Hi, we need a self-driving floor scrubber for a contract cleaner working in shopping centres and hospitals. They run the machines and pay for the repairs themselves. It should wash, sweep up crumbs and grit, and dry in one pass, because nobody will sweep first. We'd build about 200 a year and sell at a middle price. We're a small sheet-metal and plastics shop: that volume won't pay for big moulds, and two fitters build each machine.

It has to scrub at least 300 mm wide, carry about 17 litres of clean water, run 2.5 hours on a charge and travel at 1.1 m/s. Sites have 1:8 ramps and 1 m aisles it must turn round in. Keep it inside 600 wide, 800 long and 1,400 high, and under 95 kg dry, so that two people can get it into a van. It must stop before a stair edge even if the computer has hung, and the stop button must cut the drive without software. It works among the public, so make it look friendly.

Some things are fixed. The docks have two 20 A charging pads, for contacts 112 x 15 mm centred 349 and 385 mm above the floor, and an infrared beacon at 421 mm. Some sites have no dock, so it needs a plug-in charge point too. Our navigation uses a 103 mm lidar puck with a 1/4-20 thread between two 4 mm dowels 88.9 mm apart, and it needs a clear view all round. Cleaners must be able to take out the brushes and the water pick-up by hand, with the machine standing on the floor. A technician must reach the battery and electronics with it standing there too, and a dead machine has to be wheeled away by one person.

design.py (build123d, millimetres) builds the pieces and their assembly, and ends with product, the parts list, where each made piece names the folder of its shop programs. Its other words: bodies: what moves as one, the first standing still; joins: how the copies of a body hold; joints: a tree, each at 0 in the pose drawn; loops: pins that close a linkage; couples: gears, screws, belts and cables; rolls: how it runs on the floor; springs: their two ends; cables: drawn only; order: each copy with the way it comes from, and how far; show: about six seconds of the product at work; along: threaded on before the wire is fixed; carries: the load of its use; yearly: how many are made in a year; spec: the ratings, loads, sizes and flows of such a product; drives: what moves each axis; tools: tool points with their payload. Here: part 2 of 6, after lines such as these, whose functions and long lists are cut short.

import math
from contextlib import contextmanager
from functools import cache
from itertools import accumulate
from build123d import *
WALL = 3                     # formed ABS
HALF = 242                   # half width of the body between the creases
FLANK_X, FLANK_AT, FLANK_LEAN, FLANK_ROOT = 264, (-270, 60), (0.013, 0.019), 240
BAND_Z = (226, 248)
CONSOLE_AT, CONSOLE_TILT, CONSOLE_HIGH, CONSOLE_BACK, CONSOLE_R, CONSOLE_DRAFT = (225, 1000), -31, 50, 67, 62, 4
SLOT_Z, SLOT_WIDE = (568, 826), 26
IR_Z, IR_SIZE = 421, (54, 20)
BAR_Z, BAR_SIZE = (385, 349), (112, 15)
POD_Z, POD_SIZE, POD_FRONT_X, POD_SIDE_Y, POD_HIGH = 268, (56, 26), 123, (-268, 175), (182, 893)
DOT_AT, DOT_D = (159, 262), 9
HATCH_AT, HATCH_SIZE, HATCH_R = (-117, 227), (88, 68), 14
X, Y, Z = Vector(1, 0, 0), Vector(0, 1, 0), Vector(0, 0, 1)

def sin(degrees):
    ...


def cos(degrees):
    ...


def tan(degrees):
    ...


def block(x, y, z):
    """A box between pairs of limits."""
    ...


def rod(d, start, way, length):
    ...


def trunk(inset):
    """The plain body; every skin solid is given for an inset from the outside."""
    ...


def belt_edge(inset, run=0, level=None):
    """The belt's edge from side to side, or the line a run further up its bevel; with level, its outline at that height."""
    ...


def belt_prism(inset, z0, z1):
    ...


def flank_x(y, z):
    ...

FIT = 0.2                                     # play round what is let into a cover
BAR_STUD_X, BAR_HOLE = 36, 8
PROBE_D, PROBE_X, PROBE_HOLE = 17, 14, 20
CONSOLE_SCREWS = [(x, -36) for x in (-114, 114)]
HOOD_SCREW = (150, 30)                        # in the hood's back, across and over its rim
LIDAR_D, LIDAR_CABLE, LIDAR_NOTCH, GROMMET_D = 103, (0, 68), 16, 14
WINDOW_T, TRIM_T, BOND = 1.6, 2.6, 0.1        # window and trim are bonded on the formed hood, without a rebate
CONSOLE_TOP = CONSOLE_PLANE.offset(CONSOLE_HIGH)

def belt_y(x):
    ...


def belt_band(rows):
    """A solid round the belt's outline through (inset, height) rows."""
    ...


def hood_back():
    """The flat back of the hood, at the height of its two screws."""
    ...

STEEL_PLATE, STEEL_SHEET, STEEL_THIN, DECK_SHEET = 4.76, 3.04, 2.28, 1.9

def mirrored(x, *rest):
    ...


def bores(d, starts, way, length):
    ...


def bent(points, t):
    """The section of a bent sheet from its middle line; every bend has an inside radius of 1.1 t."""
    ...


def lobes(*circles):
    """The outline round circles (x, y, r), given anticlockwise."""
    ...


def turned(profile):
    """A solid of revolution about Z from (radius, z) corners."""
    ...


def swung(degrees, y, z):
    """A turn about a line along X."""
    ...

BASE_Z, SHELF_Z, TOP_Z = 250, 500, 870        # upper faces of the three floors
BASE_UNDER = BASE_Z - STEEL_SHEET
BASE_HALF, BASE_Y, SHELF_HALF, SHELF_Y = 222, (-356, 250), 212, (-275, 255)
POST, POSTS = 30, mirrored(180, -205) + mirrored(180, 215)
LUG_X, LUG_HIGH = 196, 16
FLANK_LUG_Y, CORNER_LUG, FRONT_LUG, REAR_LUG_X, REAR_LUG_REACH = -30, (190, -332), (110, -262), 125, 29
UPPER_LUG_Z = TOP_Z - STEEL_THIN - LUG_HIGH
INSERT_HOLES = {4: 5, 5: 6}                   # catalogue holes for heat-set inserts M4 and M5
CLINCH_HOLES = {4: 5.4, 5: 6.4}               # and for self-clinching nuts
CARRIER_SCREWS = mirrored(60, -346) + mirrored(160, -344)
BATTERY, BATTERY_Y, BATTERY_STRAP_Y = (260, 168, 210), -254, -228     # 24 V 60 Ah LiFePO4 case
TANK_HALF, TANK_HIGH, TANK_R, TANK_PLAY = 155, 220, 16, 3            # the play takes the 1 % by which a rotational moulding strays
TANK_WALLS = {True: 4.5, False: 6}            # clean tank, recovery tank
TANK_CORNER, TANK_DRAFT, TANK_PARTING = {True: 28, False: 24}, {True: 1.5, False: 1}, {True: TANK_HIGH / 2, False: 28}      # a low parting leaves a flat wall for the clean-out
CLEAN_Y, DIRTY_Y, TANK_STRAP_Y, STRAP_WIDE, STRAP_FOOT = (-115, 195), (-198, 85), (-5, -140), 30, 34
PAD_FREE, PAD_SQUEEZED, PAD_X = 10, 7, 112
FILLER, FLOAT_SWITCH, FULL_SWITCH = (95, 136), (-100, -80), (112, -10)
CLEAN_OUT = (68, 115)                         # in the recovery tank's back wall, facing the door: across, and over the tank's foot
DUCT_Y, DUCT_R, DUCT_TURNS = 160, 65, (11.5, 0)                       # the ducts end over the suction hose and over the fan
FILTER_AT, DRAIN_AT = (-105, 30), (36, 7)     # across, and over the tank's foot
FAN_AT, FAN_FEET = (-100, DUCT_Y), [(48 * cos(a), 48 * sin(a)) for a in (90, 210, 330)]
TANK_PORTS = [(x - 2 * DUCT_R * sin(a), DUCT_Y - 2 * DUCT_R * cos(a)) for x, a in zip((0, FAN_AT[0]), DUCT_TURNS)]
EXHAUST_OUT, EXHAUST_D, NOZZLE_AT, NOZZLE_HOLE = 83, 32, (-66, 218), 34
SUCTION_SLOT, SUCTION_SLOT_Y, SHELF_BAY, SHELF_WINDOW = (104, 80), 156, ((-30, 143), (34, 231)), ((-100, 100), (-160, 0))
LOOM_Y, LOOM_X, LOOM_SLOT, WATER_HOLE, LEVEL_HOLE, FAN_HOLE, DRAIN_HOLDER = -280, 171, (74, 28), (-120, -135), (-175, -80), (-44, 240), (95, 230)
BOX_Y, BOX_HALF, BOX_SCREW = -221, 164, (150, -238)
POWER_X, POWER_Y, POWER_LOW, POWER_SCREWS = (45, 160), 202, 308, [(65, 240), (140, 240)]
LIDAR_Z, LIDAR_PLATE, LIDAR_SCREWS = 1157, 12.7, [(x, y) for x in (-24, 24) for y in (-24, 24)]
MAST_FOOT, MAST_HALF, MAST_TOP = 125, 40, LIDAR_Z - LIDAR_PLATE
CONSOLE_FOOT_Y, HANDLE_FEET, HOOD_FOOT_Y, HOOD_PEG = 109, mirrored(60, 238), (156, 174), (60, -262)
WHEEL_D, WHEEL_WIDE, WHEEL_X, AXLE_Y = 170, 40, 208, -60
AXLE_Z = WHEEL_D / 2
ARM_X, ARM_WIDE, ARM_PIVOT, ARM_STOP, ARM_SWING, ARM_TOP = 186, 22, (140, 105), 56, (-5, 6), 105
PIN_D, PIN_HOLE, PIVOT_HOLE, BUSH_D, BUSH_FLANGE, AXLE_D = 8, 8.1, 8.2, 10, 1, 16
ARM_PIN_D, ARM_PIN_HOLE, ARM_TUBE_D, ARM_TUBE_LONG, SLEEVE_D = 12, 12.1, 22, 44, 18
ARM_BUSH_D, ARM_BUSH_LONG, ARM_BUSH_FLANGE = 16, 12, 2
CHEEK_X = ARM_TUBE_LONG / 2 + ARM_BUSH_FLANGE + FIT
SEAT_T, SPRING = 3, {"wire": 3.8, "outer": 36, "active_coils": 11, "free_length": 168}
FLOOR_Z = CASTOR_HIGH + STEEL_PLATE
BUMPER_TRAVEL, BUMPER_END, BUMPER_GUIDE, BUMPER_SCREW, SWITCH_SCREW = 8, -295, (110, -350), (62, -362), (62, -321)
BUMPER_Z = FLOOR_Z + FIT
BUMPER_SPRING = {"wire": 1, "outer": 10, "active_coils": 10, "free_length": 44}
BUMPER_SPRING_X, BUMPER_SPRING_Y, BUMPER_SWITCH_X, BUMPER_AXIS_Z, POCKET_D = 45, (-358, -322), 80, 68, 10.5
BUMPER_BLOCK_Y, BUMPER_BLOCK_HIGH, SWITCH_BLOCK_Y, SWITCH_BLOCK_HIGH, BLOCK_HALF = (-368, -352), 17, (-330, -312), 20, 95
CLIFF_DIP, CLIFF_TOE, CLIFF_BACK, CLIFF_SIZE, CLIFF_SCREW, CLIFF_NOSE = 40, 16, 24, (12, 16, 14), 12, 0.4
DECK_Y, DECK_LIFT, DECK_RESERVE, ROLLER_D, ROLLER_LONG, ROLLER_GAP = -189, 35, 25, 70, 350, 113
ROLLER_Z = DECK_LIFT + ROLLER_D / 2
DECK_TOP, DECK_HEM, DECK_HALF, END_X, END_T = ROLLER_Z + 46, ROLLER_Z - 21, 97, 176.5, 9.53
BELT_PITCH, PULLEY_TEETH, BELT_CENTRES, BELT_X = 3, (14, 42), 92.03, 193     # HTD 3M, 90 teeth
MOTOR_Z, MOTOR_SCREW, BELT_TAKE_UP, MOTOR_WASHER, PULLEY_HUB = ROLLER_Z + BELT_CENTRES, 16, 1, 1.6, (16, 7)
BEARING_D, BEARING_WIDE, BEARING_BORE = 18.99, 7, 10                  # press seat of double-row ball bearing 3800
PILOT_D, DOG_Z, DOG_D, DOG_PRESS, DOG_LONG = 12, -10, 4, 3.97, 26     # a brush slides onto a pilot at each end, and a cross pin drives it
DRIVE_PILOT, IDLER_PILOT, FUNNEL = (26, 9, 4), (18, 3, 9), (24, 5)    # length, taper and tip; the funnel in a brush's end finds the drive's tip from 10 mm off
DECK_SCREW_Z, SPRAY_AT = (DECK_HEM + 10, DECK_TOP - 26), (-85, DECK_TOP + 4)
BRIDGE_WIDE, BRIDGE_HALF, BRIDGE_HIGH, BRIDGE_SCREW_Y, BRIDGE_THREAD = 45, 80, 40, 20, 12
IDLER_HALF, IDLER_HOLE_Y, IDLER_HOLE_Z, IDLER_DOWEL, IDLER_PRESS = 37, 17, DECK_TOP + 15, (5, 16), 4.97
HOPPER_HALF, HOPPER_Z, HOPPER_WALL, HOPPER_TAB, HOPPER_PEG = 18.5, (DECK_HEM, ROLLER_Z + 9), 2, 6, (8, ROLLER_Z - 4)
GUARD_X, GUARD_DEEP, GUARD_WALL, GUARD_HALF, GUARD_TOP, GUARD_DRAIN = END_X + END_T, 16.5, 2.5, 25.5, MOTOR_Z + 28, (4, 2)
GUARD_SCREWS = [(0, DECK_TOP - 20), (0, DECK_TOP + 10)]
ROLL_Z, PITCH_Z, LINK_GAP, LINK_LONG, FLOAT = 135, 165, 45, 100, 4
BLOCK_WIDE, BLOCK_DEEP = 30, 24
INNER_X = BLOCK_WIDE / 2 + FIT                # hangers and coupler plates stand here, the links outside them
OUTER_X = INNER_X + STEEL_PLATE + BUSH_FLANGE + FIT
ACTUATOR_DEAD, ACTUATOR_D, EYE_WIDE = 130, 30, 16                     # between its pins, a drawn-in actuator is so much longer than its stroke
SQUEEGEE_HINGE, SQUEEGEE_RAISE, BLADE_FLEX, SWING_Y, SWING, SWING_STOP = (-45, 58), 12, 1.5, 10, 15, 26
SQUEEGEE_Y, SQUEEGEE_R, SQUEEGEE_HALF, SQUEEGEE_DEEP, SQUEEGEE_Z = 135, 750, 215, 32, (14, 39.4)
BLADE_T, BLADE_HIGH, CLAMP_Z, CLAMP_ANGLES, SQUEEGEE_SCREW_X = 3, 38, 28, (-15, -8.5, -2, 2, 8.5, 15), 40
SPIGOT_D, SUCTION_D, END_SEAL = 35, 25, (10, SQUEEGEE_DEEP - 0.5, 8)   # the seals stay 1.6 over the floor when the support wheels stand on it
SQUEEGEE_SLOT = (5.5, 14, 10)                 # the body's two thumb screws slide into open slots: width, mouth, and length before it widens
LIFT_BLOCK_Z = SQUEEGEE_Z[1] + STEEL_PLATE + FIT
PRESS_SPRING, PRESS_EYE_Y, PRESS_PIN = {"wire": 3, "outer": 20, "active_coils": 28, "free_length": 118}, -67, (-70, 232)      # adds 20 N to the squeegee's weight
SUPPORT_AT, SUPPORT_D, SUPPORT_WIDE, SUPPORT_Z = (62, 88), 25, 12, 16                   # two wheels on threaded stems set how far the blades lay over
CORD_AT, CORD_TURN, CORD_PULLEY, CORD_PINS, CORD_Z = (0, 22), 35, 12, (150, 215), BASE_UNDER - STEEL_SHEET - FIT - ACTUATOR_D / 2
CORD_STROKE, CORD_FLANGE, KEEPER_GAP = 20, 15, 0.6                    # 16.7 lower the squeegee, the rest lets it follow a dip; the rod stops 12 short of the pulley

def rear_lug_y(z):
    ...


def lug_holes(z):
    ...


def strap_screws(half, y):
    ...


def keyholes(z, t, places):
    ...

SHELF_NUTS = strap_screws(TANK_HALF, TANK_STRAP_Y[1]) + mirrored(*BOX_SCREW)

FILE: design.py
def tray(z, nuts, holes, windows):
    """A floor of the frame, with its edges folded down; holes as (diameter, places), windows as pairs of limits."""
    t, x = STEEL_THIN, SHELF_HALF - STEEL_THIN / 2
    with BuildPart() as part:
        with BuildSketch(Plane.XZ.offset(-SHELF_Y[1])):
            add(bent([(-x, z - 20), (-x, z - t / 2), (x, z - t / 2), (x, z - 20)], t))
        extrude(amount=SHELF_Y[1] - SHELF_Y[0], dir=-Y)
        for d, places in [(9, POSTS), (CLINCH_HOLES[5], nuts), *holes]:
            add(bores(d, [(*p, z) for p in places], -Z, t), mode=Mode.SUBTRACT)
        with BuildSketch(Plane.XY.offset(z)):
            for (x0, x1), (y0, y1) in windows:
                with Locations(((x0 + x1) / 2, (y0 + y1) / 2)):
                    RectangleRounded(x1 - x0, y1 - y0, 20)
        extrude(amount=-t, mode=Mode.SUBTRACT)
    return part.part


def make_shelf():
    """Its bay takes the suction hose, the recovery tank's sump and the filler."""
    fan = [(FAN_AT[0] + x, FAN_AT[1] + y) for x, y in FAN_FEET]
    holes = [(4.5, fan), (5.5, POWER_SCREWS), (GROMMET_D, [LEVEL_HOLE, FAN_HOLE]), (EXHAUST_D + 8, [(FAN_AT[0], FAN_AT[1] + EXHAUST_OUT)])]
    with BuildPart() as part:
        add(tray(SHELF_Z, SHELF_NUTS, holes, [SHELF_BAY, SHELF_WINDOW]))
        add(keyholes(SHELF_Z, STEEL_THIN, lug_holes(SHELF_Z)), mode=Mode.SUBTRACT)
    return part.part


COMPUTER_AT, ROUTER_AT, IMU_AT, HUB_AT, HUB_SIZE = (0, -150), (-135, -85), (0, 60), (0, 150), (70, 44, 24)
# the leads of console, hood and rear cover end in plugs, whose sockets stand open under the console
COVER_HUB_AT, COVER_HUB_SIZE, COVER_HUB_SCREW, PLUG_D, PLUG_DEEP, PLUG_HIGH = (0, 205), (160, 30, 24), 48, 12, 10, 34
COVER_SOCKETS = {name: 32 * k for k, name in enumerate(("rear cover", "power", "screen", "stop", "hood"), -2)}
TOP_UNIT_SCREWS = [(x + dx, y) for (x, y), half in ((COMPUTER_AT, 70), (ROUTER_AT, 30), (IMU_AT, 12), (HUB_AT, 25), (COVER_HUB_AT, COVER_HUB_SCREW)) for dx in (-half, half)]
MAST_SCREWS = mirrored(MAST_FOOT, -24) + mirrored(MAST_FOOT, 24)
CONSOLE_FEET = [(x, CONSOLE_FOOT_Y - dy) for x, _ in CONSOLE_SCREWS for dy in (0, 18)]
HOOD_FEET = [point for y in HOOD_FOOT_Y for point in mirrored(HOOD_SCREW[0], y)]
TOP_NUTS = lug_holes(TOP_Z) + mirrored(*FRONT_LUG) + MAST_SCREWS + CONSOLE_FEET + HANDLE_FEET + HOOD_FEET


def make_top_plate():
    holes = [(4.5, [*TOP_UNIT_SCREWS, DRAIN_HOLDER]), (5.5, mirrored(REAR_LUG_X, rear_lug_y(UPPER_LUG_Z))), (GROMMET_D, mirrored(*HOOD_PEG))]
    return tray(TOP_Z, TOP_NUTS + mirrored(*BOX_SCREW), holes, [((-45, 45), (-50, 25))])


def strap(half, high, play):
    """A hoop over a tank or the battery, which it presses down through two foam pads."""
    t, high = STEEL_THIN, high + PAD_SQUEEZED
    x, foot = half + t / 2 + play, half + STRAP_FOOT
    with BuildPart() as part:
        with BuildSketch(Plane.XZ):
            add(bent([(-foot, t / 2), (-x, t / 2), (-x, high + t / 2), (x, high + t / 2), (x, t / 2), (foot, t / 2)], t))
        extrude(amount=STRAP_WIDE / 2, both=True)
        add(bores(5.5, strap_screws(half, 0), Z, t), mode=Mode.SUBTRACT)
    return part.part


def make_tank_strap():
    return strap(TANK_HALF, TANK_HIGH, TANK_PLAY)


def make_battery_strap():
    return strap(BATTERY[0] / 2, BATTERY[2], 1)


def make_strap_pad():
    with BuildPart() as part:
        with BuildSketch():
            RectangleRounded(STRAP_WIDE, STRAP_WIDE - 2, 3)
        extrude(amount=PAD_FREE)
    return part.part


def make_mast_leg():
    """A pair of them carries the lidar, and nothing else."""
    t, top = STEEL_SHEET, MAST_TOP - STEEL_SHEET / 2
    with BuildPart() as part:
        with BuildSketch(Plane.XZ):
            add(bent([(10, top), (MAST_HALF, top), (MAST_FOOT - 16, TOP_Z + t / 2), (MAST_FOOT + 12, TOP_Z + t / 2)], t))
        extrude(amount=MAST_HALF - 2, both=True)
        add(bores(5.5, [(*p, TOP_Z) for p in MAST_SCREWS], Z, t) + bores(5.5, [(*p, top - t) for p in LIDAR_SCREWS], Z, 2 * t), mode=Mode.SUBTRACT)
    return part.part


def make_console_bracket():
    """Its leg lies along the push on the stop button."""
    t, v = STEEL_SHEET, CONSOLE_SCREWS[0][1]
    under = CONSOLE_TOP.offset(-WALL - FIT - t / 2)
    knee, tip = (under.from_local_coords((0, v + dv, 0)) for dv in (18, -14))
    heel = knee.Y + (knee.Z - TOP_Z - t / 2) * tan(CONSOLE_TILT)
    with BuildPart() as part:
        with BuildSketch(Plane.YZ):
            add(bent([(CONSOLE_FOOT_Y - 28, TOP_Z + t / 2), (heel, TOP_Z + t / 2), (knee.Y, knee.Z), (tip.Y, tip.Z)], t))
        extrude(amount=15, both=True)
        add(bores(5.5, [(0, y, TOP_Z) for _, y in CONSOLE_FEET[:2]], Z, t), mode=Mode.SUBTRACT)
        add(rod(CLINCH_HOLES[5], under.from_local_coords((0, v, -t)), under.z_dir, 2 * t), mode=Mode.SUBTRACT)
    return part.part


def make_hood_bracket():
    t = STEEL_SHEET
    under = hood_back().offset(-WALL - FIT - t / 2)
    knee, tip = (under.from_local_coords((0, v, 0)) for v in (-13, 11))
    with BuildPart() as part:
        with BuildSketch(Plane.YZ):
            add(bent([(HOOD_FOOT_Y[1] + 10, TOP_Z + t / 2), (knee.Y, TOP_Z + t / 2), (knee.Y, knee.Z), (tip.Y, tip.Z)], t))
        extrude(amount=15, both=True)
        add(bores(5.5, [(0, y, TOP_Z) for y in HOOD_FOOT_Y], Z, t), mode=Mode.SUBTRACT)
        add(rod(CLINCH_HOLES[5], under.from_local_coords((0, 0, -t)), under.z_dir, 2 * t), mode=Mode.SUBTRACT)
    return part.part


# units on the electronics panel, and on the power panel behind the door: size (wide, high, deep), places (x, z)
PANEL_UNITS = {"Wheel driver": ((150, 97, 31), [(-62, 585)]), "Brush driver": ((96, 61, 28), [(82, 567), (82, 637)]),
               "Converter": ((74, 74, 32), [(-25, 685)]), "Charge diode": ((56, 44, 22), [(110, 770)])}
POWER_UNITS = {name: (size, [(sum(POWER_X) / 2, z)]) for name, size, z in (("Breaker", (74, 48, 38), 462), ("Contactor", (55, 48, 40), 404), ("Fuse block", (110, 56, 38), 342))}
UNITS = PANEL_UNITS | POWER_UNITS
BOARD, BOARD_Z, BOARD_HOLES, STANDOFF = (150, 90), 790, [(x, y) for x in (-70, 70) for y in (-40, 40)], 8
SOCKETS = {**{name: (x, -35) for name, x in zip("supply coil valve pump deck squeegee fan levels".split(), (-55, -40, -25, -10, 5, 20, 35, 50))},
           **{name: (x, 35) for name, x in zip("stop bumper cliff lights eyes tail dock sonar".split(), (-55, -42.5, -26, -8.5, 5, 20, 36.5, 55))},
           "computer": (65, 10), "drivers": (65, -10), "power": (-65, 10)}
PANEL_FACE, POWER_FACE = BOX_Y - STEEL_THIN, POWER_Y + STEEL_SHEET


def unit_screws(units, y):
    return [(x + way * (size[0] / 2 - 10), y, z) for size, places in units.values() for x, z in places for way in (-1, 1)]


def make_electronics_panel():
    t, top = STEEL_THIN, TOP_Z - STEEL_THIN
    with BuildPart() as part:
        with BuildSketch(Plane.YZ):
            add(bent([(BOX_Y - 28, SHELF_Z + t / 2), (BOX_Y - t / 2, SHELF_Z + t / 2), (BOX_Y - t / 2, top - t / 2), (BOX_Y - 28, top - t / 2)], t))
        extrude(amount=BOX_HALF, both=True)
        add(bores(5.5, mirrored(*BOX_SCREW, SHELF_Z), Z, top - SHELF_Z), mode=Mode.SUBTRACT)
        add(bores(4.5, unit_screws(PANEL_UNITS, BOX_Y), -Y, t), mode=Mode.SUBTRACT)
        add(bores(4.2, [(x, BOX_Y, BOARD_Z + y) for x, y in BOARD_HOLES], -Y, t), mode=Mode.SUBTRACT)
    return part.part


def make_power_panel():
    """Hangs under the shelf; its flange is a roof over the breaker and the fuses."""
    t, top = STEEL_SHEET, SHELF_Z - STEEL_THIN
    with BuildPart() as part:
        with BuildSketch(Plane.YZ.offset(POWER_X[0])):
            add(bent([(POWER_Y + t / 2, POWER_LOW), (POWER_Y + t / 2, top - t / 2), (SHELF_Y[1], top - t / 2)], t))
        extrude(amount=POWER_X[1] - POWER_X[0], dir=X)
        add(bores(4.5, unit_screws(POWER_UNITS, POWER_Y), Y, t) + bores(CLINCH_HOLES[5], [(*p, top) for p in POWER_SCREWS], -Z, t), mode=Mode.SUBTRACT)
    return part.part


def board(size, holes):
    with BuildPart() as part:
        with BuildSketch():
            RectangleRounded(*size, 3)
            with Locations(holes):
                Circle(1.6, mode=Mode.SUBTRACT)
        extrude(amount=1.6)
    return part.part


def make_control_board():
    return board(BOARD, BOARD_HOLES)


# ---------------------------------------------------------------- wheel arms, pins and springs
ARM_STOP_HOLE = round(2 * (SLEEVE_D + 4 * ARM_STOP * sin((ARM_SWING[1] - ARM_SWING[0]) / 4))) / 2
ARM_STOP_AT = (ARM_PIVOT[0] + round(ARM_STOP * sin(sum(ARM_SWING) / 2), 1), ARM_PIVOT[1] + ARM_STOP)


def make_wheel_arm():
    """The same either way round, so it serves both sides."""
    y, z = ARM_PIVOT
    with BuildPart() as part:
        with BuildSketch(Plane.YZ) as outline:
            Polygon((AXLE_Y - 22, ARM_TOP), (AXLE_Y - 22, AXLE_Z - 18), (AXLE_Y + 20, AXLE_Z - 18), (y + 19, z - 18), (y + 23, z + ARM_STOP + 22), (y - 22, z + ARM_STOP + 22),
                    (y - 26, z + 14), (AXLE_Y + 28, ARM_TOP), align=None)
            fillet(outline.vertices(), 8)
            for at, d in (((AXLE_Y, AXLE_Z), AXLE_D), (ARM_PIVOT, ARM_TUBE_D), (ARM_STOP_AT, ARM_STOP_HOLE)):
                with Locations(at):
                    Circle(d / 2, mode=Mode.SUBTRACT)
        extrude(amount=ARM_WIDE / 2, both=True)
        add([rod(6, (0, AXLE_Y, AXLE_Z), -Y, 30), rod(5, (0, AXLE_Y, AXLE_Z), Z, 30)], mode=Mode.SUBTRACT)
    return part.part


def pivot_tube_profile():
    """Pressed into the arm up to its shoulder, it holds the two bushes far apart; z = 0 is the arm's middle."""
    r, end, bore = ARM_TUBE_D / 2, ARM_TUBE_LONG / 2, ARM_BUSH_D / 2
    return [(bore, -end), (r - 0.8, -end), (r + 0.025, 1 - end), (r + 0.025, ARM_WIDE / 2), (r + 1.5, ARM_WIDE / 2), (r + 1.5, end), (bore, end)]


def make_pivot_tube():
    return turned(pivot_tube_profile())


PIN_PLAY = 0.5
CLIPS = {PIN_D: (6, 0.8, 12, 0.7), ARM_PIN_D: (9, 1.3, 18.5, 1.1)}       # DIN 6799: the groove's diameter and width, the clip's diameter and thickness
PINS = {"Short pin": (PIN_D, BLOCK_DEEP + 2 * (FIT + STEEL_PLATE)), "Cross pin": (PIN_D, 2 * (OUTER_X + STEEL_PLATE)), "Hinge pin": (PIN_D, 2 * (INNER_X + STEEL_PLATE)),
        "Arm pin": (ARM_PIN_D, 2 * (CHEEK_X + STEEL_PLATE))}              # diameter, grip


def pin_profile(name):
    """A headed pin with a groove for its clip; the head bears at z = 0."""
    d, grip = PINS[name]
    r, head, root, groove, land = d / 2 - 0.005, d / 2 + 2, CLIPS[d][0] / 2, -grip - PIN_PLAY, -grip - PIN_PLAY - CLIPS[d][1]
    return [(0, 2.5), (head - 0.5, 2.5), (head, 2), (head, 0), (r, 0), (r, groove), (root, groove), (root, land), (r, land), (r, land - 1.5), (r - 0.5, land - 2), (0, land - 2)]


def make_short_pin():
    return turned(pin_profile("Short pin"))


def make_cross_pin():
    return turned(pin_profile("Cross pin"))


def make_hinge_pin():
    return turned(pin_profile("Hinge pin"))


def make_arm_pin():
    return turned(pin_profile("Arm pin"))


SPACER_LONG = OUTER_X - EYE_WIDE / 2 - FIT
SPACER = [(PIVOT_HOLE / 2, 0), (6.5, 0), (6.5, SPACER_LONG - 0.4), (6.1, SPACER_LONG), (PIVOT_HOLE / 2, SPACER_LONG)]
SLEEVE_LONG = 2 * CHEEK_X - 2 * FIT
SEAT_R = (SPRING["outer"] / 2 + 1, SPRING["outer"] / 2 - SPRING["wire"] - 0.3)
SPRING_SEAT = [(2.75, 0), (SEAT_R[0], 0), (SEAT_R[0], SEAT_T), (SEAT_R[1], SEAT_T), (SEAT_R[1], 14), (SEAT_R[1] - 1, 16), (5.5, 16), (5.5, SEAT_T + 1), (2.75, SEAT_T + 1)]
PULLEY = [(4.1, -8), (CORD_FLANGE, -8), (CORD_FLANGE, -2), (CORD_PULLEY - 1, -2), (CORD_PULLEY - 1, 2), (CORD_FLANGE, 2), (CORD_FLANGE, 8), (4.1, 8)]
SPRING_LONG = BASE_UNDER - ARM_TOP - 2 * SEAT_T


def make_spacer():
    return turned(SPACER)


def make_stop_sleeve():
    return turned([(ARM_PIN_D / 2, 0), (SLEEVE_D / 2, 0), (SLEEVE_D / 2, SLEEVE_LONG), (ARM_PIN_D / 2, SLEEVE_LONG)])


def make_spring_seat():
    return turned(SPRING_SEAT)


def make_cord_pulley():
    return turned(PULLEY)


def coil(spring, length):
    with BuildPart() as part:
        with BuildSketch():
            Circle(spring["outer"] / 2)
            Circle(spring["outer"] / 2 - spring["wire"], mode=Mode.SUBTRACT)
        extrude(amount=length)
    return part.part


def make_wheel_spring():
    return coil(SPRING, SPRING_LONG)


def make_bumper_spring():
    return coil(BUMPER_SPRING, BUMPER_SPRING_Y[1] - BUMPER_SPRING_Y[0])


# ---------------------------------------------------------------- bumper
BUMPER_NOSE = [(-12, 0), (-16, 3), (-18, 7), (-17.5, 11), (-15, 15), (-10.5, 17.8), (-5, 19)]      # inset from the skirt, height
BUMPER_FOOT, BUMPER_BACK = BUMPER_Z + STEEL_SHEET, 5


def bumper_line(inset, z):
    """The skirt's outline from one end of the bumper to the other."""
    return belt_edge(inset, level=BUMPER_FOOT + z).split(Plane.XZ.offset(-BUMPER_END + z / 6), Keep.TOP).edge()


def make_bumper():
    wires = []
    for inset, z in BUMPER_NOSE:
        outer, inner = bumper_line(inset, z), bumper_line(BUMPER_BACK - z / 19, z)
        wires.append(Wire([outer, Edge.make_line(outer @ 1, inner @ 1), inner, Edge.make_line(inner @ 0, outer @ 0)]))
    with BuildPart() as part:
        add(Solid.make_loft(wires))
    return part.part


def make_bumper_bar():
    x, y = BUMPER_GUIDE
    with BuildPart() as part:
        add(belt_prism(-10, BUMPER_Z, BUMPER_FOOT))
        add(belt_prism(22, BUMPER_Z - 1, BUMPER_FOOT + 1), mode=Mode.SUBTRACT)
        add(block((-300, 300), (BUMPER_END - 1, 100), (0, 100)), mode=Mode.SUBTRACT)
        add(block((-x - 12, x + 12), (-375, y + 9), (BUMPER_Z, BUMPER_FOOT)))
        with BuildSketch(Plane.XY.offset(BUMPER_Z)):
            with Locations(mirrored(x, y - BUMPER_TRAVEL / 2)):
                SlotCenterToCenter(BUMPER_TRAVEL - 0.3, 6.3, rotation=90)
            with Locations(mirrored(*BUMPER_SCREW)):
                Circle(1.5)
        extrude(amount=STEEL_SHEET, mode=Mode.SUBTRACT)
    return part.part


def make_bumper_block():
    """Rides on the bumper bar: seats the springs and brings two magnets up to the switches."""
    with BuildPart() as part:
        add(block((-BLOCK_HALF, BLOCK_HALF), BUMPER_BLOCK_Y, (BUMPER_FOOT, BUMPER_FOOT + BUMPER_BLOCK_HIGH)))
        fillet(part.edges().filter_by(Axis.Z), 3)
        add(bores(POCKET_D, mirrored(BUMPER_SPRING_X, BUMPER_SPRING_Y[0], BUMPER_AXIS_Z), Y, 10) + bores(3.4, mirrored(*BUMPER_SCREW, 50), Z, 40), mode=Mode.SUBTRACT)
        add(bores(6.2, mirrored(BUMPER_SWITCH_X, BUMPER_BLOCK_Y[1], BUMPER_AXIS_Z), -Y, 3), mode=Mode.SUBTRACT)
    return part.part


def make_switch_block():
    with BuildPart() as part:
        add(block((-BLOCK_HALF, BLOCK_HALF), SWITCH_BLOCK_Y, (FLOOR_Z, FLOOR_Z + SWITCH_BLOCK_HIGH)))
        add(bores(POCKET_D, mirrored(BUMPER_SPRING_X, BUMPER_SPRING_Y[1], BUMPER_AXIS_Z), -Y, 10) + bores(4.5, mirrored(*SWITCH_SCREW, 50), Z, 40), mode=Mode.SUBTRACT)
        add(bores(8, mirrored(BUMPER_SWITCH_X, SWITCH_BLOCK_Y[0], BUMPER_AXIS_Z), Y, 40), mode=Mode.SUBTRACT)
    return part.part


# ---------------------------------------------------------------- brush deck and its lift; Y is counted from the deck's middle
ROLLER_Y = (-ROLLER_GAP / 2, ROLLER_GAP / 2)
SPRAY_ENDS, SPRAY_BEND, SPRAY_TOP, SPRAY_HOLES = (-168, 165), 16, DECK_TOP + 40, [48 * k for k in range(-3, 4)]
BRIDGE_SCREWS = [(BRIDGE_WIDE / 2 - END_X, y) for y in (-BRIDGE_SCREW_Y, BRIDGE_SCREW_Y)]
THUMB_Y, DOWEL_Y = ([way * (ROLLER_GAP / 2 + dy) for way in (-1, 1)] for dy in (-IDLER_HOLE_Y, IDLER_HOLE_Y))


def make_deck_housing():
    """Open at its right end, where the brushes and the hopper slide out."""
    t, y = DECK_SHEET, DECK_HALF - DECK_SHEET / 2
    with BuildPart() as part:
        with BuildSketch(Plane.YZ.offset(-END_X)):
            add(bent([(-y, DECK_HEM), (-y, DECK_TOP - t / 2), (y, DECK_TOP - t / 2), (y, DECK_HEM)], t))
        extrude(amount=2 * END_X + END_T + 3, dir=X)
        add(block((END_X - FIT, 200), (-100, 100), (DECK_TOP - 9, 130)), mode=Mode.SUBTRACT)
        add(bores(4.5, [(END_X + END_T / 2, -100, z) for z in DECK_SCREW_Z], Y, 200), mode=Mode.SUBTRACT)
        add(bores(3.5, [(x, SPRAY_AT[0], DECK_TOP) for x in SPRAY_HOLES], -Z, t) + bores(5.5, [(*p, DECK_TOP) for p in BRIDGE_SCREWS], -Z, t), mode=Mode.SUBTRACT)
    return part.part


def make_end_plate():
    """Carries both rollers' drives; each motor slides up to tension its belt."""
    half, ear, top, notch = DECK_HALF - DECK_SHEET, ROLLER_GAP / 2 + 30, GUARD_TOP, GUARD_SCREWS[1][1] + 9
    side = [(half, DECK_HEM), (half, DECK_TOP), (ear, DECK_TOP + 14), (ear, top), (ear - 60, top), (ear - 60, notch)]
    with BuildPart() as part:
        with BuildSketch(Plane.YZ) as outline:
            Polygon(*side, *[(-y, z) for y, z in side[::-1]], align=None)
            fillet([v for v in outline.vertices() if abs(v.X) < half - 1], 8)
            with Locations([(y, ROLLER_Z) for y in ROLLER_Y]):      # shuts the back of the guard's foot
                Circle(GUARD_HALF - 1.5)
            with Locations([(y, MOTOR_Z) for y in ROLLER_Y]):
                SlotCenterToCenter(2 * BELT_TAKE_UP, 25.5, rotation=90, mode=Mode.SUBTRACT)
                with GridLocations(2 * MOTOR_SCREW, 2 * MOTOR_SCREW, 2, 2):
                    Circle(2 + BELT_TAKE_UP, mode=Mode.SUBTRACT)
            for places, d in ((GUARD_SCREWS, 4), ([(y, ROLLER_Z) for y in ROLLER_Y], BEARING_D - 4), ([(0, HOPPER_PEG[1])], HOPPER_PEG[0] + 0.6)):
                with Locations(places):
                    Circle(d / 2, mode=Mode.SUBTRACT)
        extrude(amount=END_T)
        add(bores(BEARING_D, [(0, y, ROLLER_Z) for y in ROLLER_Y], X, BEARING_WIDE), mode=Mode.SUBTRACT)
        for way in (1, -1):
            add(bores(4, [(END_T / 2, way * half, z) for z in DECK_SCREW_Z], -Y * way, 11), mode=Mode.SUBTRACT)
    return part.part


def make_idler_plate():
    """Carries the free end of a brush, and comes off with one thumb screw; its other hole takes a dowel."""
    top = IDLER_HOLE_Z + 12
    with BuildPart() as part:
        with BuildSketch(Plane.YZ):
            with Locations((0, (DECK_HEM + top) / 2)):
                RectangleRounded(2 * IDLER_HALF, top - DECK_HEM, 10)
            for places, d in ((mirrored(IDLER_HOLE_Y, IDLER_HOLE_Z), IDLER_DOWEL[0] + 0.2), ([(0, ROLLER_Z)], BEARING_D - 4)):
                with Locations(places):
                    Circle(d / 2, mode=Mode.SUBTRACT)
        extrude(amount=END_T)
        add(rod(BEARING_D, (0, 0, ROLLER_Z), X, BEARING_WIDE), mode=Mode.SUBTRACT)
    return part.part


def make_deck_bridge():
    """Takes the idler plates and the hopper. It weighs as much as the motors at the other end, so that the floating brushes press evenly."""
    with BuildPart() as part:
        add(block((-END_X, BRIDGE_WIDE - END_X), (-BRIDGE_HALF, BRIDGE_HALF), (DECK_TOP, DECK_TOP + BRIDGE_HIGH)))
        add(bores(5, [(-END_X, y, IDLER_HOLE_Z) for y in (0, *THUMB_Y)], X, BRIDGE_THREAD) + bores(5, [(*p, DECK_TOP) for p in BRIDGE_SCREWS], Z, BRIDGE_THREAD), mode=Mode.SUBTRACT)
        add(bores(IDLER_PRESS, [(-END_X, y, IDLER_HOLE_Z) for y in DOWEL_Y], X, IDLER_DOWEL[1] / 2 + 2), mode=Mode.SUBTRACT)
    return part.part


def guard_form(inset):
    half, top = GUARD_HALF - inset, GUARD_TOP - inset
    with BuildPart() as part:
        with BuildSketch(Plane.YZ.offset(GUARD_X)) as outline:
            with Locations([(y, ROLLER_Z) for y in ROLLER_Y]):
                Circle(half)
                Rectangle(2 * half, top - ROLLER_Z, align=(Align.CENTER, Align.MIN))
            fillet(outline.vertices().group_by(Axis.Y)[-1], 8 - inset)
        extrude(amount=GUARD_DEEP - inset, taper=1.5)
        fillet(part.edges().group_by(Axis.X)[-1], 4 - inset)
    return part.part


def guard_drains():
    wide, deep = GUARD_DRAIN
    return [block((GUARD_X, GUARD_X + deep), (y - wide / 2, y + wide / 2), (ROLLER_Z - GUARD_HALF - 1, ROLLER_Z)) for y in ROLLER_Y]

def make_belt_guard():
    """Shuts both belts in, with a notch to drain each. Its round feet are the deck's skids: they ride over a sill, and carry it when the brushes are worn out."""
    (_, z0), (_, z1) = GUARD_SCREWS
    web = ROLLER_GAP / 2 - GUARD_HALF + 1
    with BuildPart() as part:
        add(guard_form(0))
        add(block((GUARD_X, GUARD_X + GUARD_WALL), (-web, web), (z0 - 8, z1 + 8)))
        add(guard_form(GUARD_WALL), mode=Mode.SUBTRACT)
        add(guard_drains() + bores(4.5, [(GUARD_X, *p) for p in GUARD_SCREWS], X, 3), mode=Mode.SUBTRACT)
    return part.part


SHAFT_STUB, IDLER_STUB = BELT_X + 6 - END_X, BEARING_WIDE + 1


def stub_profile(pilot, end):
    """A tapered pilot for the brush, and a journal (m5) that is pressed into its bearing; z = 0 is the shoulder."""
    (long, taper, tip), r, journal = pilot, PILOT_D / 2, BEARING_BORE / 2 + 0.005
    return [(0, -long), (tip / 2, -long), (r, taper - long), (r, 0), (journal, 0), (journal, end - 0.5), (journal - 0.5, end), (0, end)]


def make_roller_shaft():
    with BuildPart() as part:
        add(turned(stub_profile(DRIVE_PILOT, SHAFT_STUB)))
        add(rod(DOG_PRESS, (-10, 0, DOG_Z), X, 20), mode=Mode.SUBTRACT)
    return part.part


def make_idler_shaft():
    return turned(stub_profile(IDLER_PILOT, IDLER_STUB))


def make_spray_bar():
    """Lies on the housing's roof, with its jets over holes in it; one end is turned up for the hose."""
    (x0, x1), high = SPRAY_ENDS, SPRAY_TOP - SPRAY_AT[1]
    with BuildPart() as part:
        with BuildLine(Plane.XZ) as path:
            FilletPolyline((x1, 0), (x0, 0), (x0, high), radius=SPRAY_BEND)
        with BuildSketch(Plane.YZ.offset(x1)):
            Circle(4)
            Circle(3, mode=Mode.SUBTRACT)
        sweep(path=path.line)
        add(bores(1.5, [(x, 0, 0) for x in SPRAY_HOLES], -Z, 5), mode=Mode.SUBTRACT)
    return part.part


def make_hopper():
    """A strainer drawer between the brushes, which sweep toward it. Its peg goes into the end plate, its tab under a thumb screw."""
    (z0, z1), (peg, peg_z), end, face = HOPPER_Z, HOPPER_PEG, END_X - 1, -END_X - HOPPER_TAB
    with BuildPart() as part:
        for inset, mode in ((0, Mode.ADD), (HOPPER_WALL, Mode.SUBTRACT)):
            with BuildSketch(Plane.YZ.offset(-END_X)) as section:
                Polygon((inset - HOPPER_HALF, z0 + inset), (HOPPER_HALF - inset, z0 + inset), (HOPPER_HALF - inset, z1), (inset - HOPPER_HALF, z1), align=None)
                fillet(section.vertices().group_by(Axis.Y)[0], 6 - inset)
            extrude(amount=END_X + end - 2 * inset, dir=X, mode=mode)
        with BuildSketch(Plane.YZ.offset(face)):
            with Locations((0, (z0 + IDLER_HOLE_Z + 12) / 2)):
                RectangleRounded(2 * HOPPER_HALF, IDLER_HOLE_Z + 12 - z0, 6)
            with Locations((0, IDLER_HOLE_Z)):
                Circle(2.75, mode=Mode.SUBTRACT)
        extrude(amount=HOPPER_TAB)
        with BuildSketch(Plane.XZ):      # the handle
            with Locations((face - 8, ROLLER_Z + 16)):
                RectangleRounded(24, 52, 4)
                RectangleRounded(16, 42, 2, mode=Mode.SUBTRACT)
        extrude(amount=4, both=True)
        add([rod(peg, (end, 0, peg_z), X, 6), Solid.make_cone(peg / 2, 2, 3, Plane((end + 6, 0, peg_z), z_dir=X))])
        add(bores(3, [(x, 0, z0) for x in range(-160, 161, 20)], Z, HOPPER_WALL), mode=Mode.SUBTRACT)
    return part.part


def make_deck_lug():
    with BuildPart() as part:
        with BuildSketch(Plane.XZ) as outline:
            Polygon((-14, DECK_TOP), (14, DECK_TOP), (11, ROLL_Z + 11), (-11, ROLL_Z + 11), align=None)
            fillet(outline.vertices().group_by(Axis.Y)[-1], 9)
            with Locations((0, ROLL_Z)):
                Circle(PIN_HOLE / 2, mode=Mode.SUBTRACT)
        extrude(amount=STEEL_PLATE / 2, both=True)
    return part.part


GIMBAL_FOOT = round(ROLL_Z - (ROLL_Z - DECK_TOP - BLOCK_WIDE / 2 * sin(FLOAT)) / cos(FLOAT), 2)
GIMBAL_TOP, PITCH_HOLE = PITCH_Z + LINK_GAP + 13, round(PIN_D + 4 * LINK_GAP * sin(FLOAT / 2)) + 0.5


def make_gimbal():
    """Pitches on the lower cross pin, as far as the upper one lets it; the deck rolls under it until it meets its foot."""
    with BuildPart() as part:
        add(block((-BLOCK_WIDE / 2, BLOCK_WIDE / 2), (-BLOCK_DEEP / 2, BLOCK_DEEP / 2), (GIMBAL_FOOT, GIMBAL_TOP)))
        add([rod(PIVOT_HOLE, (0, -20, ROLL_Z), Y, 40), rod(PIVOT_HOLE, (-20, 0, PITCH_Z), X, 40), rod(PITCH_HOLE, (-20, 0, PITCH_Z + LINK_GAP), X, 40)], mode=Mode.SUBTRACT)
    return part.part


def link(length, holes):
    with BuildPart() as part:
        with BuildSketch(Plane.YZ):
            with Locations((length / 2, 0)):
                SlotCenterToCenter(length, 20)
            for y, d in holes:
                with Locations((y, 0)):
                    Circle(d / 2, mode=Mode.SUBTRACT)
        extrude(amount=STEEL_PLATE / 2, both=True)
    return part.part


def make_lift_link():
    return link(LINK_LONG, [(y, BUSH_D) for y in (0, LINK_LONG / 2, LINK_LONG)])


def make_coupler():
    return link(LINK_GAP, [(0, PIN_HOLE), (LINK_GAP, PIN_HOLE)])


# ---------------------------------------------------------------- squeegee
SQUEEGEE_CENTRE = (0, SQUEEGEE_Y - SQUEEGEE_R)
SQUEEGEE_ANGLE = round(math.degrees(math.asin(SQUEEGEE_HALF / SQUEEGEE_R)), 1)
SQUEEGEE_SCREWS = [(x, SQUEEGEE_CENTRE[1] + math.sqrt(SQUEEGEE_R ** 2 - x * x)) for x in (-SQUEEGEE_SCREW_X, SQUEEGEE_SCREW_X)]


def on_squeegee(out, angle, z):
    """A point so far behind the squeegee's middle line."""
    return Vector((SQUEEGEE_R + out) * sin(angle), SQUEEGEE_CENTRE[1] + (SQUEEGEE_R + out) * cos(angle), z)


def bow(out0, out1, z0, z1, angle=SQUEEGEE_ANGLE):
    a, b = ([on_squeegee(out, k * angle, z0) for k in (-1, 0, 1)] for out in (out0, out1))
    return Solid.extrude(Face(Wire([Edge.make_three_point_arc(*a), Edge.make_line(a[2], b[2]), Edge.make_three_point_arc(*b[::-1]), Edge.make_line(b[0], a[0])])), (0, 0, z1 - z0))


def clamp_holes(d, way, start, length):
    return [rod(d, on_squeegee(way * start, way * a, CLAMP_Z), (on_squeegee(way, way * a, 0) - on_squeegee(0, way * a, 0)), length) for a in CLAMP_ANGLES]


def make_squeegee_body():
    half = SQUEEGEE_DEEP / 2
    with BuildPart() as part:
        add(bow(-half, half, *SQUEEGEE_Z))
        add([rod(SUCTION_D, (0, SQUEEGEE_Y, 0), Z, 50), *bores(5, [(*p, SQUEEGEE_Z[1]) for p in SQUEEGEE_SCREWS], -Z, 14)], mode=Mode.SUBTRACT)
        add(clamp_holes(4, 1, half - 10, 11) + clamp_holes(4, -1, half - 10, 11), mode=Mode.SUBTRACT)
    return part.part


def squeegee_strip(way, start, t, z0, z1):
    with BuildPart() as part:
        add(bow(way * start, way * (start + t), z0, z1))
        add(clamp_holes(4.5, way, start - 1, t + 2), mode=Mode.SUBTRACT)
    return part.part


BLADE_NOTCHES = (-12, -6, 0, 6, 12)


def make_front_blade():
    """Notched, to let water and air in."""
    with BuildPart() as part:
        add(squeegee_strip(-1, SQUEEGEE_DEEP / 2, BLADE_T, 0, BLADE_HIGH))
        add([block((-3, 3), (SQUEEGEE_R - 30, SQUEEGEE_R), (-1, 6)).moved(Pos(*SQUEEGEE_CENTRE, 0) * Rot(0, 0, a)) for a in BLADE_NOTCHES], mode=Mode.SUBTRACT)
    return part.part


def make_rear_blade():
    return squeegee_strip(1, SQUEEGEE_DEEP / 2, BLADE_T, 0, BLADE_HIGH)


def make_end_seal():
    """Throttles the channel's end, so that the vacuum holds the squeegee down; it never touches the floor."""
    with BuildPart() as part:
        Box(*END_SEAL, align=(Align.CENTER, Align.CENTER, Align.MAX))
    return part.part


def make_front_clamp():
    return squeegee_strip(-1, SQUEEGEE_DEEP / 2 + BLADE_T, DECK_SHEET, CLAMP_Z - 10, CLAMP_Z + 10)


def make_rear_clamp():
    return squeegee_strip(1, SQUEEGEE_DEEP / 2 + BLADE_T, DECK_SHEET, CLAMP_Z - 10, CLAMP_Z + 10)


def make_swing_plate():
    """With its thumb screws eased by one turn, the squeegee's body slides off to the back, and leaves sideways under the hem."""
    (x0, y0), (x1, _) = SQUEEGEE_SCREWS
    wide, mouth, straight = SQUEEGEE_SLOT
    with BuildPart() as part:
        with BuildSketch(Plane.XY.offset(SQUEEGEE_Z[1])):
            add(lobes((0, SWING_Y - SWING_STOP + 6, 19), (*SUPPORT_AT, 11), (x1, y0 + 4, 18), (x0, y0 + 4, 18), (-SUPPORT_AT[0], SUPPORT_AT[1], 11)))
            for places, d in (([(0, SWING_Y)], PIN_HOLE), ([(0, SQUEEGEE_Y)], SPIGOT_D - 3), (SQUEEGEE_SCREWS, wide), (mirrored(*SUPPORT_AT), 6.6), ([(0, 72)], 64)):
                with Locations(places):
                    Circle(d / 2, mode=Mode.SUBTRACT)
            with Locations(SQUEEGEE_SCREWS):
                Polygon((wide / 2, 0), (wide / 2, straight), (mouth / 2, straight + 14), (-mouth / 2, straight + 14), (-wide / 2, straight), (-wide / 2, 0), align=None, mode=Mode.SUBTRACT)
            reach = SWING - math.degrees(0.15 / SWING_STOP)
            SlotArc(Edge.make_three_point_arc(*((SWING_STOP * sin(a), SWING_Y - SWING_STOP * cos(a)) for a in (-reach, 0, reach))), 6.3, mode=Mode.SUBTRACT)
        extrude(amount=STEEL_PLATE)
    return part.part


SPIGOT_LONG = 35
SPIGOT_TOP = SQUEEGEE_Z[1] + STEEL_PLATE + SPIGOT_LONG


def make_hose_spigot():
    return turned([(SPIGOT_D / 2 - 1.5, 0), (SPIGOT_D / 2, 0), (SPIGOT_D / 2, SPIGOT_LONG), (SPIGOT_D / 2 - 1.5, SPIGOT_LONG)])


LIFT_BLOCK_HIGH, LIFT_BLOCK_Y, EYE_BOLT_Y = 29, (PRESS_EYE_Y - 9, CORD_AT[1] + 12), CORD_AT[1] + 4
RAISED = swung(SQUEEGEE_RAISE, *SQUEEGEE_HINGE)


def raised(x, y, z):
    return Plane(RAISED).from_local_coords((x, y, z))


# the spring's hooks pass through the eye bolt and over the pin
PRESS_ENDS = (raised(0, PRESS_EYE_Y, LIFT_BLOCK_Z + LIFT_BLOCK_HIGH + 12.5), Vector(0, PRESS_PIN[0], PRESS_PIN[1] + (PIN_D + PRESS_SPRING["wire"]) / 2))
PRESS_LONG = (PRESS_ENDS[1] - PRESS_ENDS[0]).length


def make_lift_block():
    """The cord lifts its tail; the spring pulls its nose up, and so presses the blades down."""
    with BuildPart() as part:
        add(block((-BLOCK_WIDE / 2, BLOCK_WIDE / 2), LIFT_BLOCK_Y, (LIFT_BLOCK_Z, LIFT_BLOCK_Z + LIFT_BLOCK_HIGH)))
        add([rod(PIVOT_HOLE, (-20, *SQUEEGEE_HINGE), X, 40), rod(PIVOT_HOLE, (0, SWING_Y, 0), Z, 100), rod(6, (0, SWING_Y - SWING_STOP, 0), Z, 100)], mode=Mode.SUBTRACT)
        add(bores(5, [(0, y, 0) for y in (EYE_BOLT_Y, PRESS_EYE_Y)], Z, 100), mode=Mode.SUBTRACT)
    return part.part


def make_squeegee_spring():
    return coil(PRESS_SPRING, PRESS_LONG)


# ---------------------------------------------------------------- tanks and the air path; heights are counted from a tank's foot
HOSE_NOTCH, SWAGE_Y, SWAGE_R, SWAGE_DEEP = (30, 112), 45, 30, 4
COLUMN_AT, COLUMN_D = (-28, -62), 36          # holds the recovery tank's top and bottom apart against the vacuum
SUMP_HALF, SUMP_Y, SUMP_Z, SUMP_R = 35, (DIRTY_Y[1] - 42, DIRTY_Y[1] + 24), (-24, TANK_PARTING[False] + 16), 12
NECKS = {True: (60, 40), False: (110, 22)}    # bore, height
NECK_PILOT, NECK_WALL, NECK_PITCH, CAP_THREAD, GASKET = 3, 5, 4, 12, (3, 2.1)      # the gasket free and squeezed
FITTING_HOLE, FITTING_STEM, DRAIN_HOLE, DRAIN_STEM, DRAIN_LONG, PORT_HOLE = 22, 16, 32, 25, 32, 62


def draft_at(clean, z):
    return abs(z - TANK_PARTING[clean]) * tan(TANK_DRAFT[clean])


def sump_form(inset):
    with BuildPart() as part:
        for z in (SUMP_Z[0] + inset, TANK_PARTING[False], SUMP_Z[1] - inset):
            less = inset + draft_at(False, z)
            with BuildSketch(Plane.XY.offset(z)):
                with Locations((DRAIN_AT[0], sum(SUMP_Y) / 2)):
                    RectangleRounded(2 * (SUMP_HALF - less), SUMP_Y[1] - SUMP_Y[0] - 2 * less, SUMP_R + 4.5 - less)
        loft(ruled=True)
        fillet([*part.faces().sort_by(Axis.Z)[0].edges(), *part.faces().sort_by(Axis.Z)[-1].edges()], SUMP_R - inset)
    return part.part


def tank_form(clean, inset):
    (y0, y1), parting = CLEAN_Y if clean else DIRTY_Y, TANK_PARTING[clean]
    with BuildPart() as part:
        for z in (inset, parting, TANK_HIGH - inset):
            less = inset + draft_at(clean, z)
            x, notch, end = TANK_HALF - less, HOSE_NOTCH[0] + less, HOSE_NOTCH[1] - less
            with BuildSketch(Plane.XY.offset(z)) as outline:
                Polygon((-x, y0 + less), (x, y0 + less), (x, y1 - less), *[(notch, y1 - less), (notch, end), (-notch, end), (-notch, y1 - less)] * clean, (-x, y1 - less), align=None)
                fillet([v for v in outline.vertices() if abs(v.Y - end) > 0.1 or not clean], TANK_CORNER[clean] - less)
                if clean:
                    fillet([v for v in outline.vertices() if abs(v.Y - end) < 0.1], 20 + less)
        loft(ruled=True)
        fillet([*part.faces().sort_by(Axis.Z)[0].edges(), *part.faces().sort_by(Axis.Z)[-1].edges()], TANK_R - inset)
        if clean:
            add(bores(2 * (SWAGE_R + inset), [(-200, SWAGE_Y, z) for z in (SWAGE_DEEP - SWAGE_R, TANK_HIGH - SWAGE_DEEP + SWAGE_R)], X, 400), mode=Mode.SUBTRACT)
        else:
            waist = COLUMN_D / 2 + inset - draft_at(clean, TANK_HIGH)
            add(turned([(0, 0), *((waist + draft_at(clean, z), z) for z in (0, parting, TANK_HIGH)), (0, TANK_HIGH)]).moved(Pos(*COLUMN_AT, 0)), mode=Mode.SUBTRACT)
            fillet([e for e in part.edges().filter_by(GeomType.CIRCLE) if abs(e.arc_center.X - COLUMN_AT[0]) < 0.1 and abs(e.arc_center.Z - parting) > 1], SUMP_R - inset)
            add(sump_form(inset))
            fillet(part.edges(Select.NEW), 2 + inset)
    return part.part


def tank_outlet(clean):
    """On the back wall: the filter's seat, or the drain's in the sump."""
    (x, z), back = (FILTER_AT, CLEAN_Y[1]) if clean else (DRAIN_AT, SUMP_Y[1])
    return Vector(x, back - draft_at(clean, z) + 0.2, z)


def neck_seat(clean):
    """The filler stands on the clean tank. The recovery tank is drained by its hose, then looked into, rinsed and wiped out through its back wall."""
    (x, z), lean = CLEAN_OUT, TANK_DRAFT[False]
    return Plane((*FILLER, TANK_HIGH)) if clean else Plane((x, DIRTY_Y[1] - draft_at(clean, z), z), x_dir=X, z_dir=(0, cos(lean), sin(lean)))


def tank_holes(clean):
    """Diameter, start and direction of each opening; the neck's is the first."""
    seat, top = neck_seat(clean).offset(1), TANK_HIGH + 1
    holes = [(NECKS[clean][0] + 2 * NECK_PILOT, tuple(seat.origin), -seat.z_dir), (FITTING_HOLE, (*(FLOAT_SWITCH if clean else FULL_SWITCH), top), -Z),
             (FITTING_HOLE if clean else DRAIN_HOLE, tuple(tank_outlet(clean) + Y * 2), -Y)]
    return holes + [(PORT_HOLE, (*p, top), -Z) for p in TANK_PORTS if not clean]


def tank(clean):
    with BuildPart() as part:
        add(tank_form(clean, 0))
        add(tank_form(clean, TANK_WALLS[clean]), mode=Mode.SUBTRACT)
        add([rod(d, start, way, 14) for d, start, way in tank_holes(clean)], mode=Mode.SUBTRACT)
    return part.part


def make_clean_tank():
    return tank(True)


def make_recovery_tank():
    return tank(False)


DUCT_D, DUCT_WALL, DUCT_DIP, DUCT_RISE, DUCT_DROP = 35, 1.5, 16, 34, 26
CAGE_D, CAGE_BORE, CAGE_DEEP, CAGE_COLLAR, BALL_D = 56, 50, 110, (2, 8), 40


def make_cage():
    """Hangs in a port of the recovery tank and lifts out by its collar once the duct is pulled off: the strainer at the inlet, and the float's cage at the fan's port.
    Their blind sides face each other."""
    r, bore, (z0, z1) = CAGE_D / 2, CAGE_BORE / 2, CAGE_COLLAR
    with BuildPart() as part:
        add(turned([(0, -CAGE_DEEP), (r - 2, -CAGE_DEEP), (r, 2 - CAGE_DEEP), (r, z0), (r + 4, z0), (r + 8, z1 - 2), (r + 8, z1), (bore + 1, z1), (bore, z1 - 1), (bore, 2.5 - CAGE_DEEP), (0, 2.5 - CAGE_DEEP)]))
        with BuildSketch(Plane.XY.offset(-CAGE_DEEP + 6)):
            with PolarLocations(r - 1, 11, start_angle=-110, angular_range=242):
                Rectangle(9, 6)
        extrude(amount=CAGE_DEEP - 28, mode=Mode.SUBTRACT)
    return part.part


def make_duct():
    """From a port of the recovery tank over to the suction hose or the fan; it is only pushed into rubber."""
    with BuildPart() as part:
        with BuildLine(Plane.YZ) as path:
            Line((0, -DUCT_DIP), (0, DUCT_RISE))
            ThreePointArc((0, DUCT_RISE), (DUCT_R, DUCT_RISE + DUCT_R), (2 * DUCT_R, DUCT_RISE))
            Line((2 * DUCT_R, DUCT_RISE), (2 * DUCT_R, -DUCT_DROP))
        with BuildSketch(Plane.XY.offset(-DUCT_DIP)):
            Circle(DUCT_D / 2)
            Circle(DUCT_D / 2 - DUCT_WALL, mode=Mode.SUBTRACT)
        sweep(path=path.line)
    return part.part


# ---------------------------------------------------------------- what is bonded to the covers
GLUE = 0.1


LUG_WALL, LUG_WIDE, DRAFT = 2.5, 34, 0.6
LUG_FILLET = LUG_WALL / 2      # in the inside corners of lugs and band carrier


def cored(d, start, way):
    """A drafted hole, as deep as a heat-set insert."""
    return Solid.make_cone(d / 2 + 0.04, d / 2 - 0.04, LUG_HIGH / 2, Plane(start, z_dir=way))


def lug(skin, screw, z, way, wide=LUG_WIDE, hole=5.5):
    """A cup that is bonded to a cover and screwed down or hooked on a floor; skin(inset) is the cover's inside, way its direction."""
    r, y, plane = hole / 2 + LUG_WALL, wide / 2 - 4, Plane((*screw, z), x_dir=way, z_dir=Z)

    def cup(inset):
        rings = [(h, h * tan(DRAFT) - inset) for h in (inset, LUG_HIGH)]
        outlines = [lobes((0, 0, r + grow), *((u, v, 4 + grow) for u, v in ((18, -y), (70, -y), (70, y), (18, y)))).outer_wire().moved(plane.offset(h).location) for h, grow in rings]
        return Solid.make_loft(outlines, ruled=True) & skin(inset)

    with BuildPart() as pocket:
        add(cup(LUG_WALL))
        add(Solid.make_cone(r - 0.1, r - 0.3, LUG_HIGH, plane), mode=Mode.SUBTRACT)
        fillet(pocket.edges() - pocket.faces().sort_by(Axis.Z)[-1].edges(), LUG_FILLET)
    with BuildPart() as part:
        add(cup(0))
        add(pocket.part, mode=Mode.SUBTRACT)
        add([cored(hole, plane.origin, Z), cored(hole, plane.origin + Z * LUG_HIGH, -Z)], mode=Mode.SUBTRACT)
    return part.part


def behind(plane):
    """The inside of a flat cover."""
    return lambda inset: block((-300, 300), (-300, 300), (-200, -WALL - GLUE - inset)).moved(plane.location)


def make_side_lug():
    return lug(behind(Plane((HALF - LUG_X, 0, 0.7 * LUG_HIGH), z_dir=(cos(DRAFT), 0, -sin(DRAFT)))), (0, 0), 0, X, hole=INSERT_HOLES[5])


def make_rear_lug():
    return lug(lambda inset: trunk(WALL + GLUE + inset), (0, rear_lug_y(BASE_Z)), BASE_Z, Y, hole=INSERT_HOLES[5])


def make_corner_lug():
    return lug(lambda inset: belt_prism(WALL + GLUE + inset, BASE_Z - 1, BASE_Z + 30), CORNER_LUG, BASE_Z, (cos(50), -sin(50), 0), 28, INSERT_HOLES[5])


FLANK_PLANE = Plane((flank_x(*HATCH_AT), *HATCH_AT), x_dir=(-FLANK_LEAN[0], 1, 0), z_dir=(1, *FLANK_LEAN))


def make_left_flank_lug():
    return lug(behind(FLANK_PLANE), (LUG_X, FLANK_LUG_Y), BASE_Z, X, hole=INSERT_HOLES[5])


def make_right_flank_lug():
    with BuildPart() as part:
        mirror(make_left_flank_lug(), Plane.YZ)
    return part.part


def make_left_front_lug():
    return lug(lambda inset: trunk(WALL + GLUE + inset), FRONT_LUG, TOP_Z, -Y)


def make_right_front_lug():
    return lug(lambda inset: trunk(WALL + GLUE + inset), (-FRONT_LUG[0], FRONT_LUG[1]), TOP_Z, -Y)


CARRIER_END, CARRIER_Z, CARRIER_FACE, LED_INSET = -300, BAND_Z[0] + 4, WALL + GLUE, 12


def drafted_band(inset, z0, z1):
    """Inside the belt's outline; it draws in from the first height to the second."""
    return belt_band([(inset, z0), (inset + abs(z1 - z0) * tan(DRAFT), z1)])


def make_band_carrier():
    """A rail that holds the skirt and the light band under the base, with the LED strip behind the band."""
    with BuildPart() as part:
        add([drafted_band(CARRIER_FACE, CARRIER_Z, CARRIER_Z - 24), drafted_band(LED_INSET, CARRIER_Z - 1, BASE_UNDER)])
        add([drafted_band(CARRIER_FACE + LUG_WALL, CARRIER_Z - 25, CARRIER_Z - LUG_WALL), drafted_band(LED_INSET + LUG_WALL, CARRIER_Z - 10, BASE_UNDER)], mode=Mode.SUBTRACT)
        add(block((-300, 300), (CARRIER_END, 100), (0, 300)), mode=Mode.SUBTRACT)
        curves = lambda z: part.edges().filter_by_position(Axis.Z, z - 0.01, z + 0.01).filter_by(GeomType.LINE, reverse=True).sort_by(SortBy.LENGTH)
        fillet([curves(CARRIER_Z)[-2], curves(CARRIER_Z - LUG_WALL)[-1]], LUG_FILLET)
        for x, y in CARRIER_SCREWS:
            add(block((x - 9, x + 9), (belt_y(abs(x) + 9) + LED_INSET + 1.2, y + 7), (BASE_UNDER - LUG_WALL, BASE_UNDER)))
            add(Solid.make_cone(4.4, 4.6, 10, Plane((x, y, BASE_UNDER - 10))))
        fillet(curves(BASE_UNDER - LUG_WALL), LUG_FILLET)
        add([cored(INSERT_HOLES[4], (*p, BASE_UNDER), -Z) for p in CARRIER_SCREWS], mode=Mode.SUBTRACT)
    return part.part


def make_pod():
    """The bezel of a twin ultrasonic sensor; z = 0 is the cover's outside."""
    with BuildPart() as part:
        with BuildSketch(Plane.XY.offset(BOND)):
            SlotOverall(*POD_SIZE)
        extrude(amount=1.4)
        chamfer(part.edges().group_by(Axis.Z)[-1], 0.7)
        add([Solid.make_cone(PROBE_HOLE / 2 - 0.35, PROBE_HOLE / 2 - 0.25, WALL + 1, Plane(at)) for at in mirrored(PROBE_X, 0, -WALL)])
        add(bores(PROBE_D + 0.2, mirrored(PROBE_X, 0, -10), Z, 20), mode=Mode.SUBTRACT)
    return part.part


# the face that a cliff sensor is screwed on, in the holder's coordinates: it looks along -Z, out through the middle of the cover's wall
CLIFF_SEAT = Plane(Pos(0, 0, -WALL / 2) * Rot(180 + CLIFF_DIP, 0, 0) * Pos(0, 0, CLIFF_BACK))


def make_cliff_holder():
    """Its nose fills the dot in the cover, whose outside is z = 0."""
    back, half = -WALL - 2 * GLUE, CLIFF_SIZE[0] / 2
    top, foot, heel = (CLIFF_SEAT.from_local_coords((0, way * (CLIFF_SCREW + 4), w)) for way, w in ((-1, 0), (1, 0), (1, -10)))
    with BuildPart() as part:
        with BuildSketch(Plane.YZ):
            Polygon((-7, back), (heel.Y, heel.Z), (foot.Y, foot.Z), (top.Y, top.Z), (top.Y - 8, back), align=None)
        extrude(amount=half, both=True)
        add(rod(DOT_D - 0.4, (0, 0, CLIFF_NOSE), -Z, WALL + 1))
        add([rod(5, CLIFF_SEAT.origin, -CLIFF_SEAT.z_dir, CLIFF_BACK + 8), Solid.make_cone(4.5, 2.5, CLIFF_BACK - 6, Plane(CLIFF_SEAT.origin, z_dir=-CLIFF_SEAT.z_dir))], mode=Mode.SUBTRACT)
        add(bores(2.3, [CLIFF_SEAT.from_local_coords((0, v, 0)) for v in (-CLIFF_SCREW, CLIFF_SCREW)], -CLIFF_SEAT.z_dir, 8.5), mode=Mode.SUBTRACT)
    return part.part


def make_slot_window():
    with BuildPart() as part:
        with BuildSketch():
            SlotOverall(SLOT_Z[1] - SLOT_Z[0] - 2 * FIT - 0.4, SLOT_WIDE - 2 * FIT, rotation=90)
        extrude(amount=-WALL)
    return part.part


def make_dock_window():
    with BuildPart() as part:
        with BuildSketch():
            RectangleRounded(IR_SIZE[0] - 2 * FIT, IR_SIZE[1] - 2 * FIT, 4 - FIT)
        extrude(amount=-WALL)
    return part.part


BAR_PAD, BAR_FLOOR, BAR_THICK, BAR_SLEEVE = 5, 1.5, 10, (7, 5)      # a brass sleeve carries the current and the screw's load through insulator and shell
BAR_BORE, BAR_THREAD = 7.5, 6                                       # depths of the blind holes in a bar's back


def make_bar_insulator():
    """z = 0 is its back, on the front shell."""
    with BuildPart() as part:
        with BuildSketch():
            SlotOverall(BAR_SIZE[0] + 14, BAR_SIZE[1] + 11)
        extrude(amount=BAR_PAD)
        fillet(part.edges().group_by(Axis.Z)[-1], 3.5)
        add(block((-BAR_SIZE[0] / 2 - FIT, BAR_SIZE[0] / 2 + FIT), (-BAR_SIZE[1] / 2 - FIT, BAR_SIZE[1] / 2 + FIT), (BAR_FLOOR, 9)), mode=Mode.SUBTRACT)
        add(bores(BAR_SLEEVE[0] + 0.3, mirrored(BAR_STUD_X, 0, 0), Z, BAR_PAD), mode=Mode.SUBTRACT)
    return part.part


def make_contact_bar():
    """z = 0 is its back."""
    with BuildPart() as part:
        with BuildSketch(Plane.XZ) as section:
            with Locations((0, BAR_THICK / 2)):
                Rectangle(BAR_SIZE[0], BAR_THICK)
            fillet(section.vertices().group_by(Axis.Y)[-1], 5)
        extrude(amount=BAR_SIZE[1] / 2, both=True)
        add(bores(4, mirrored(BAR_STUD_X, 0, 0), Z, BAR_BORE), mode=Mode.SUBTRACT)
    return part.part


CAMERA_TILT, CAMERA_SIZE = 29, (84, 19, 25)
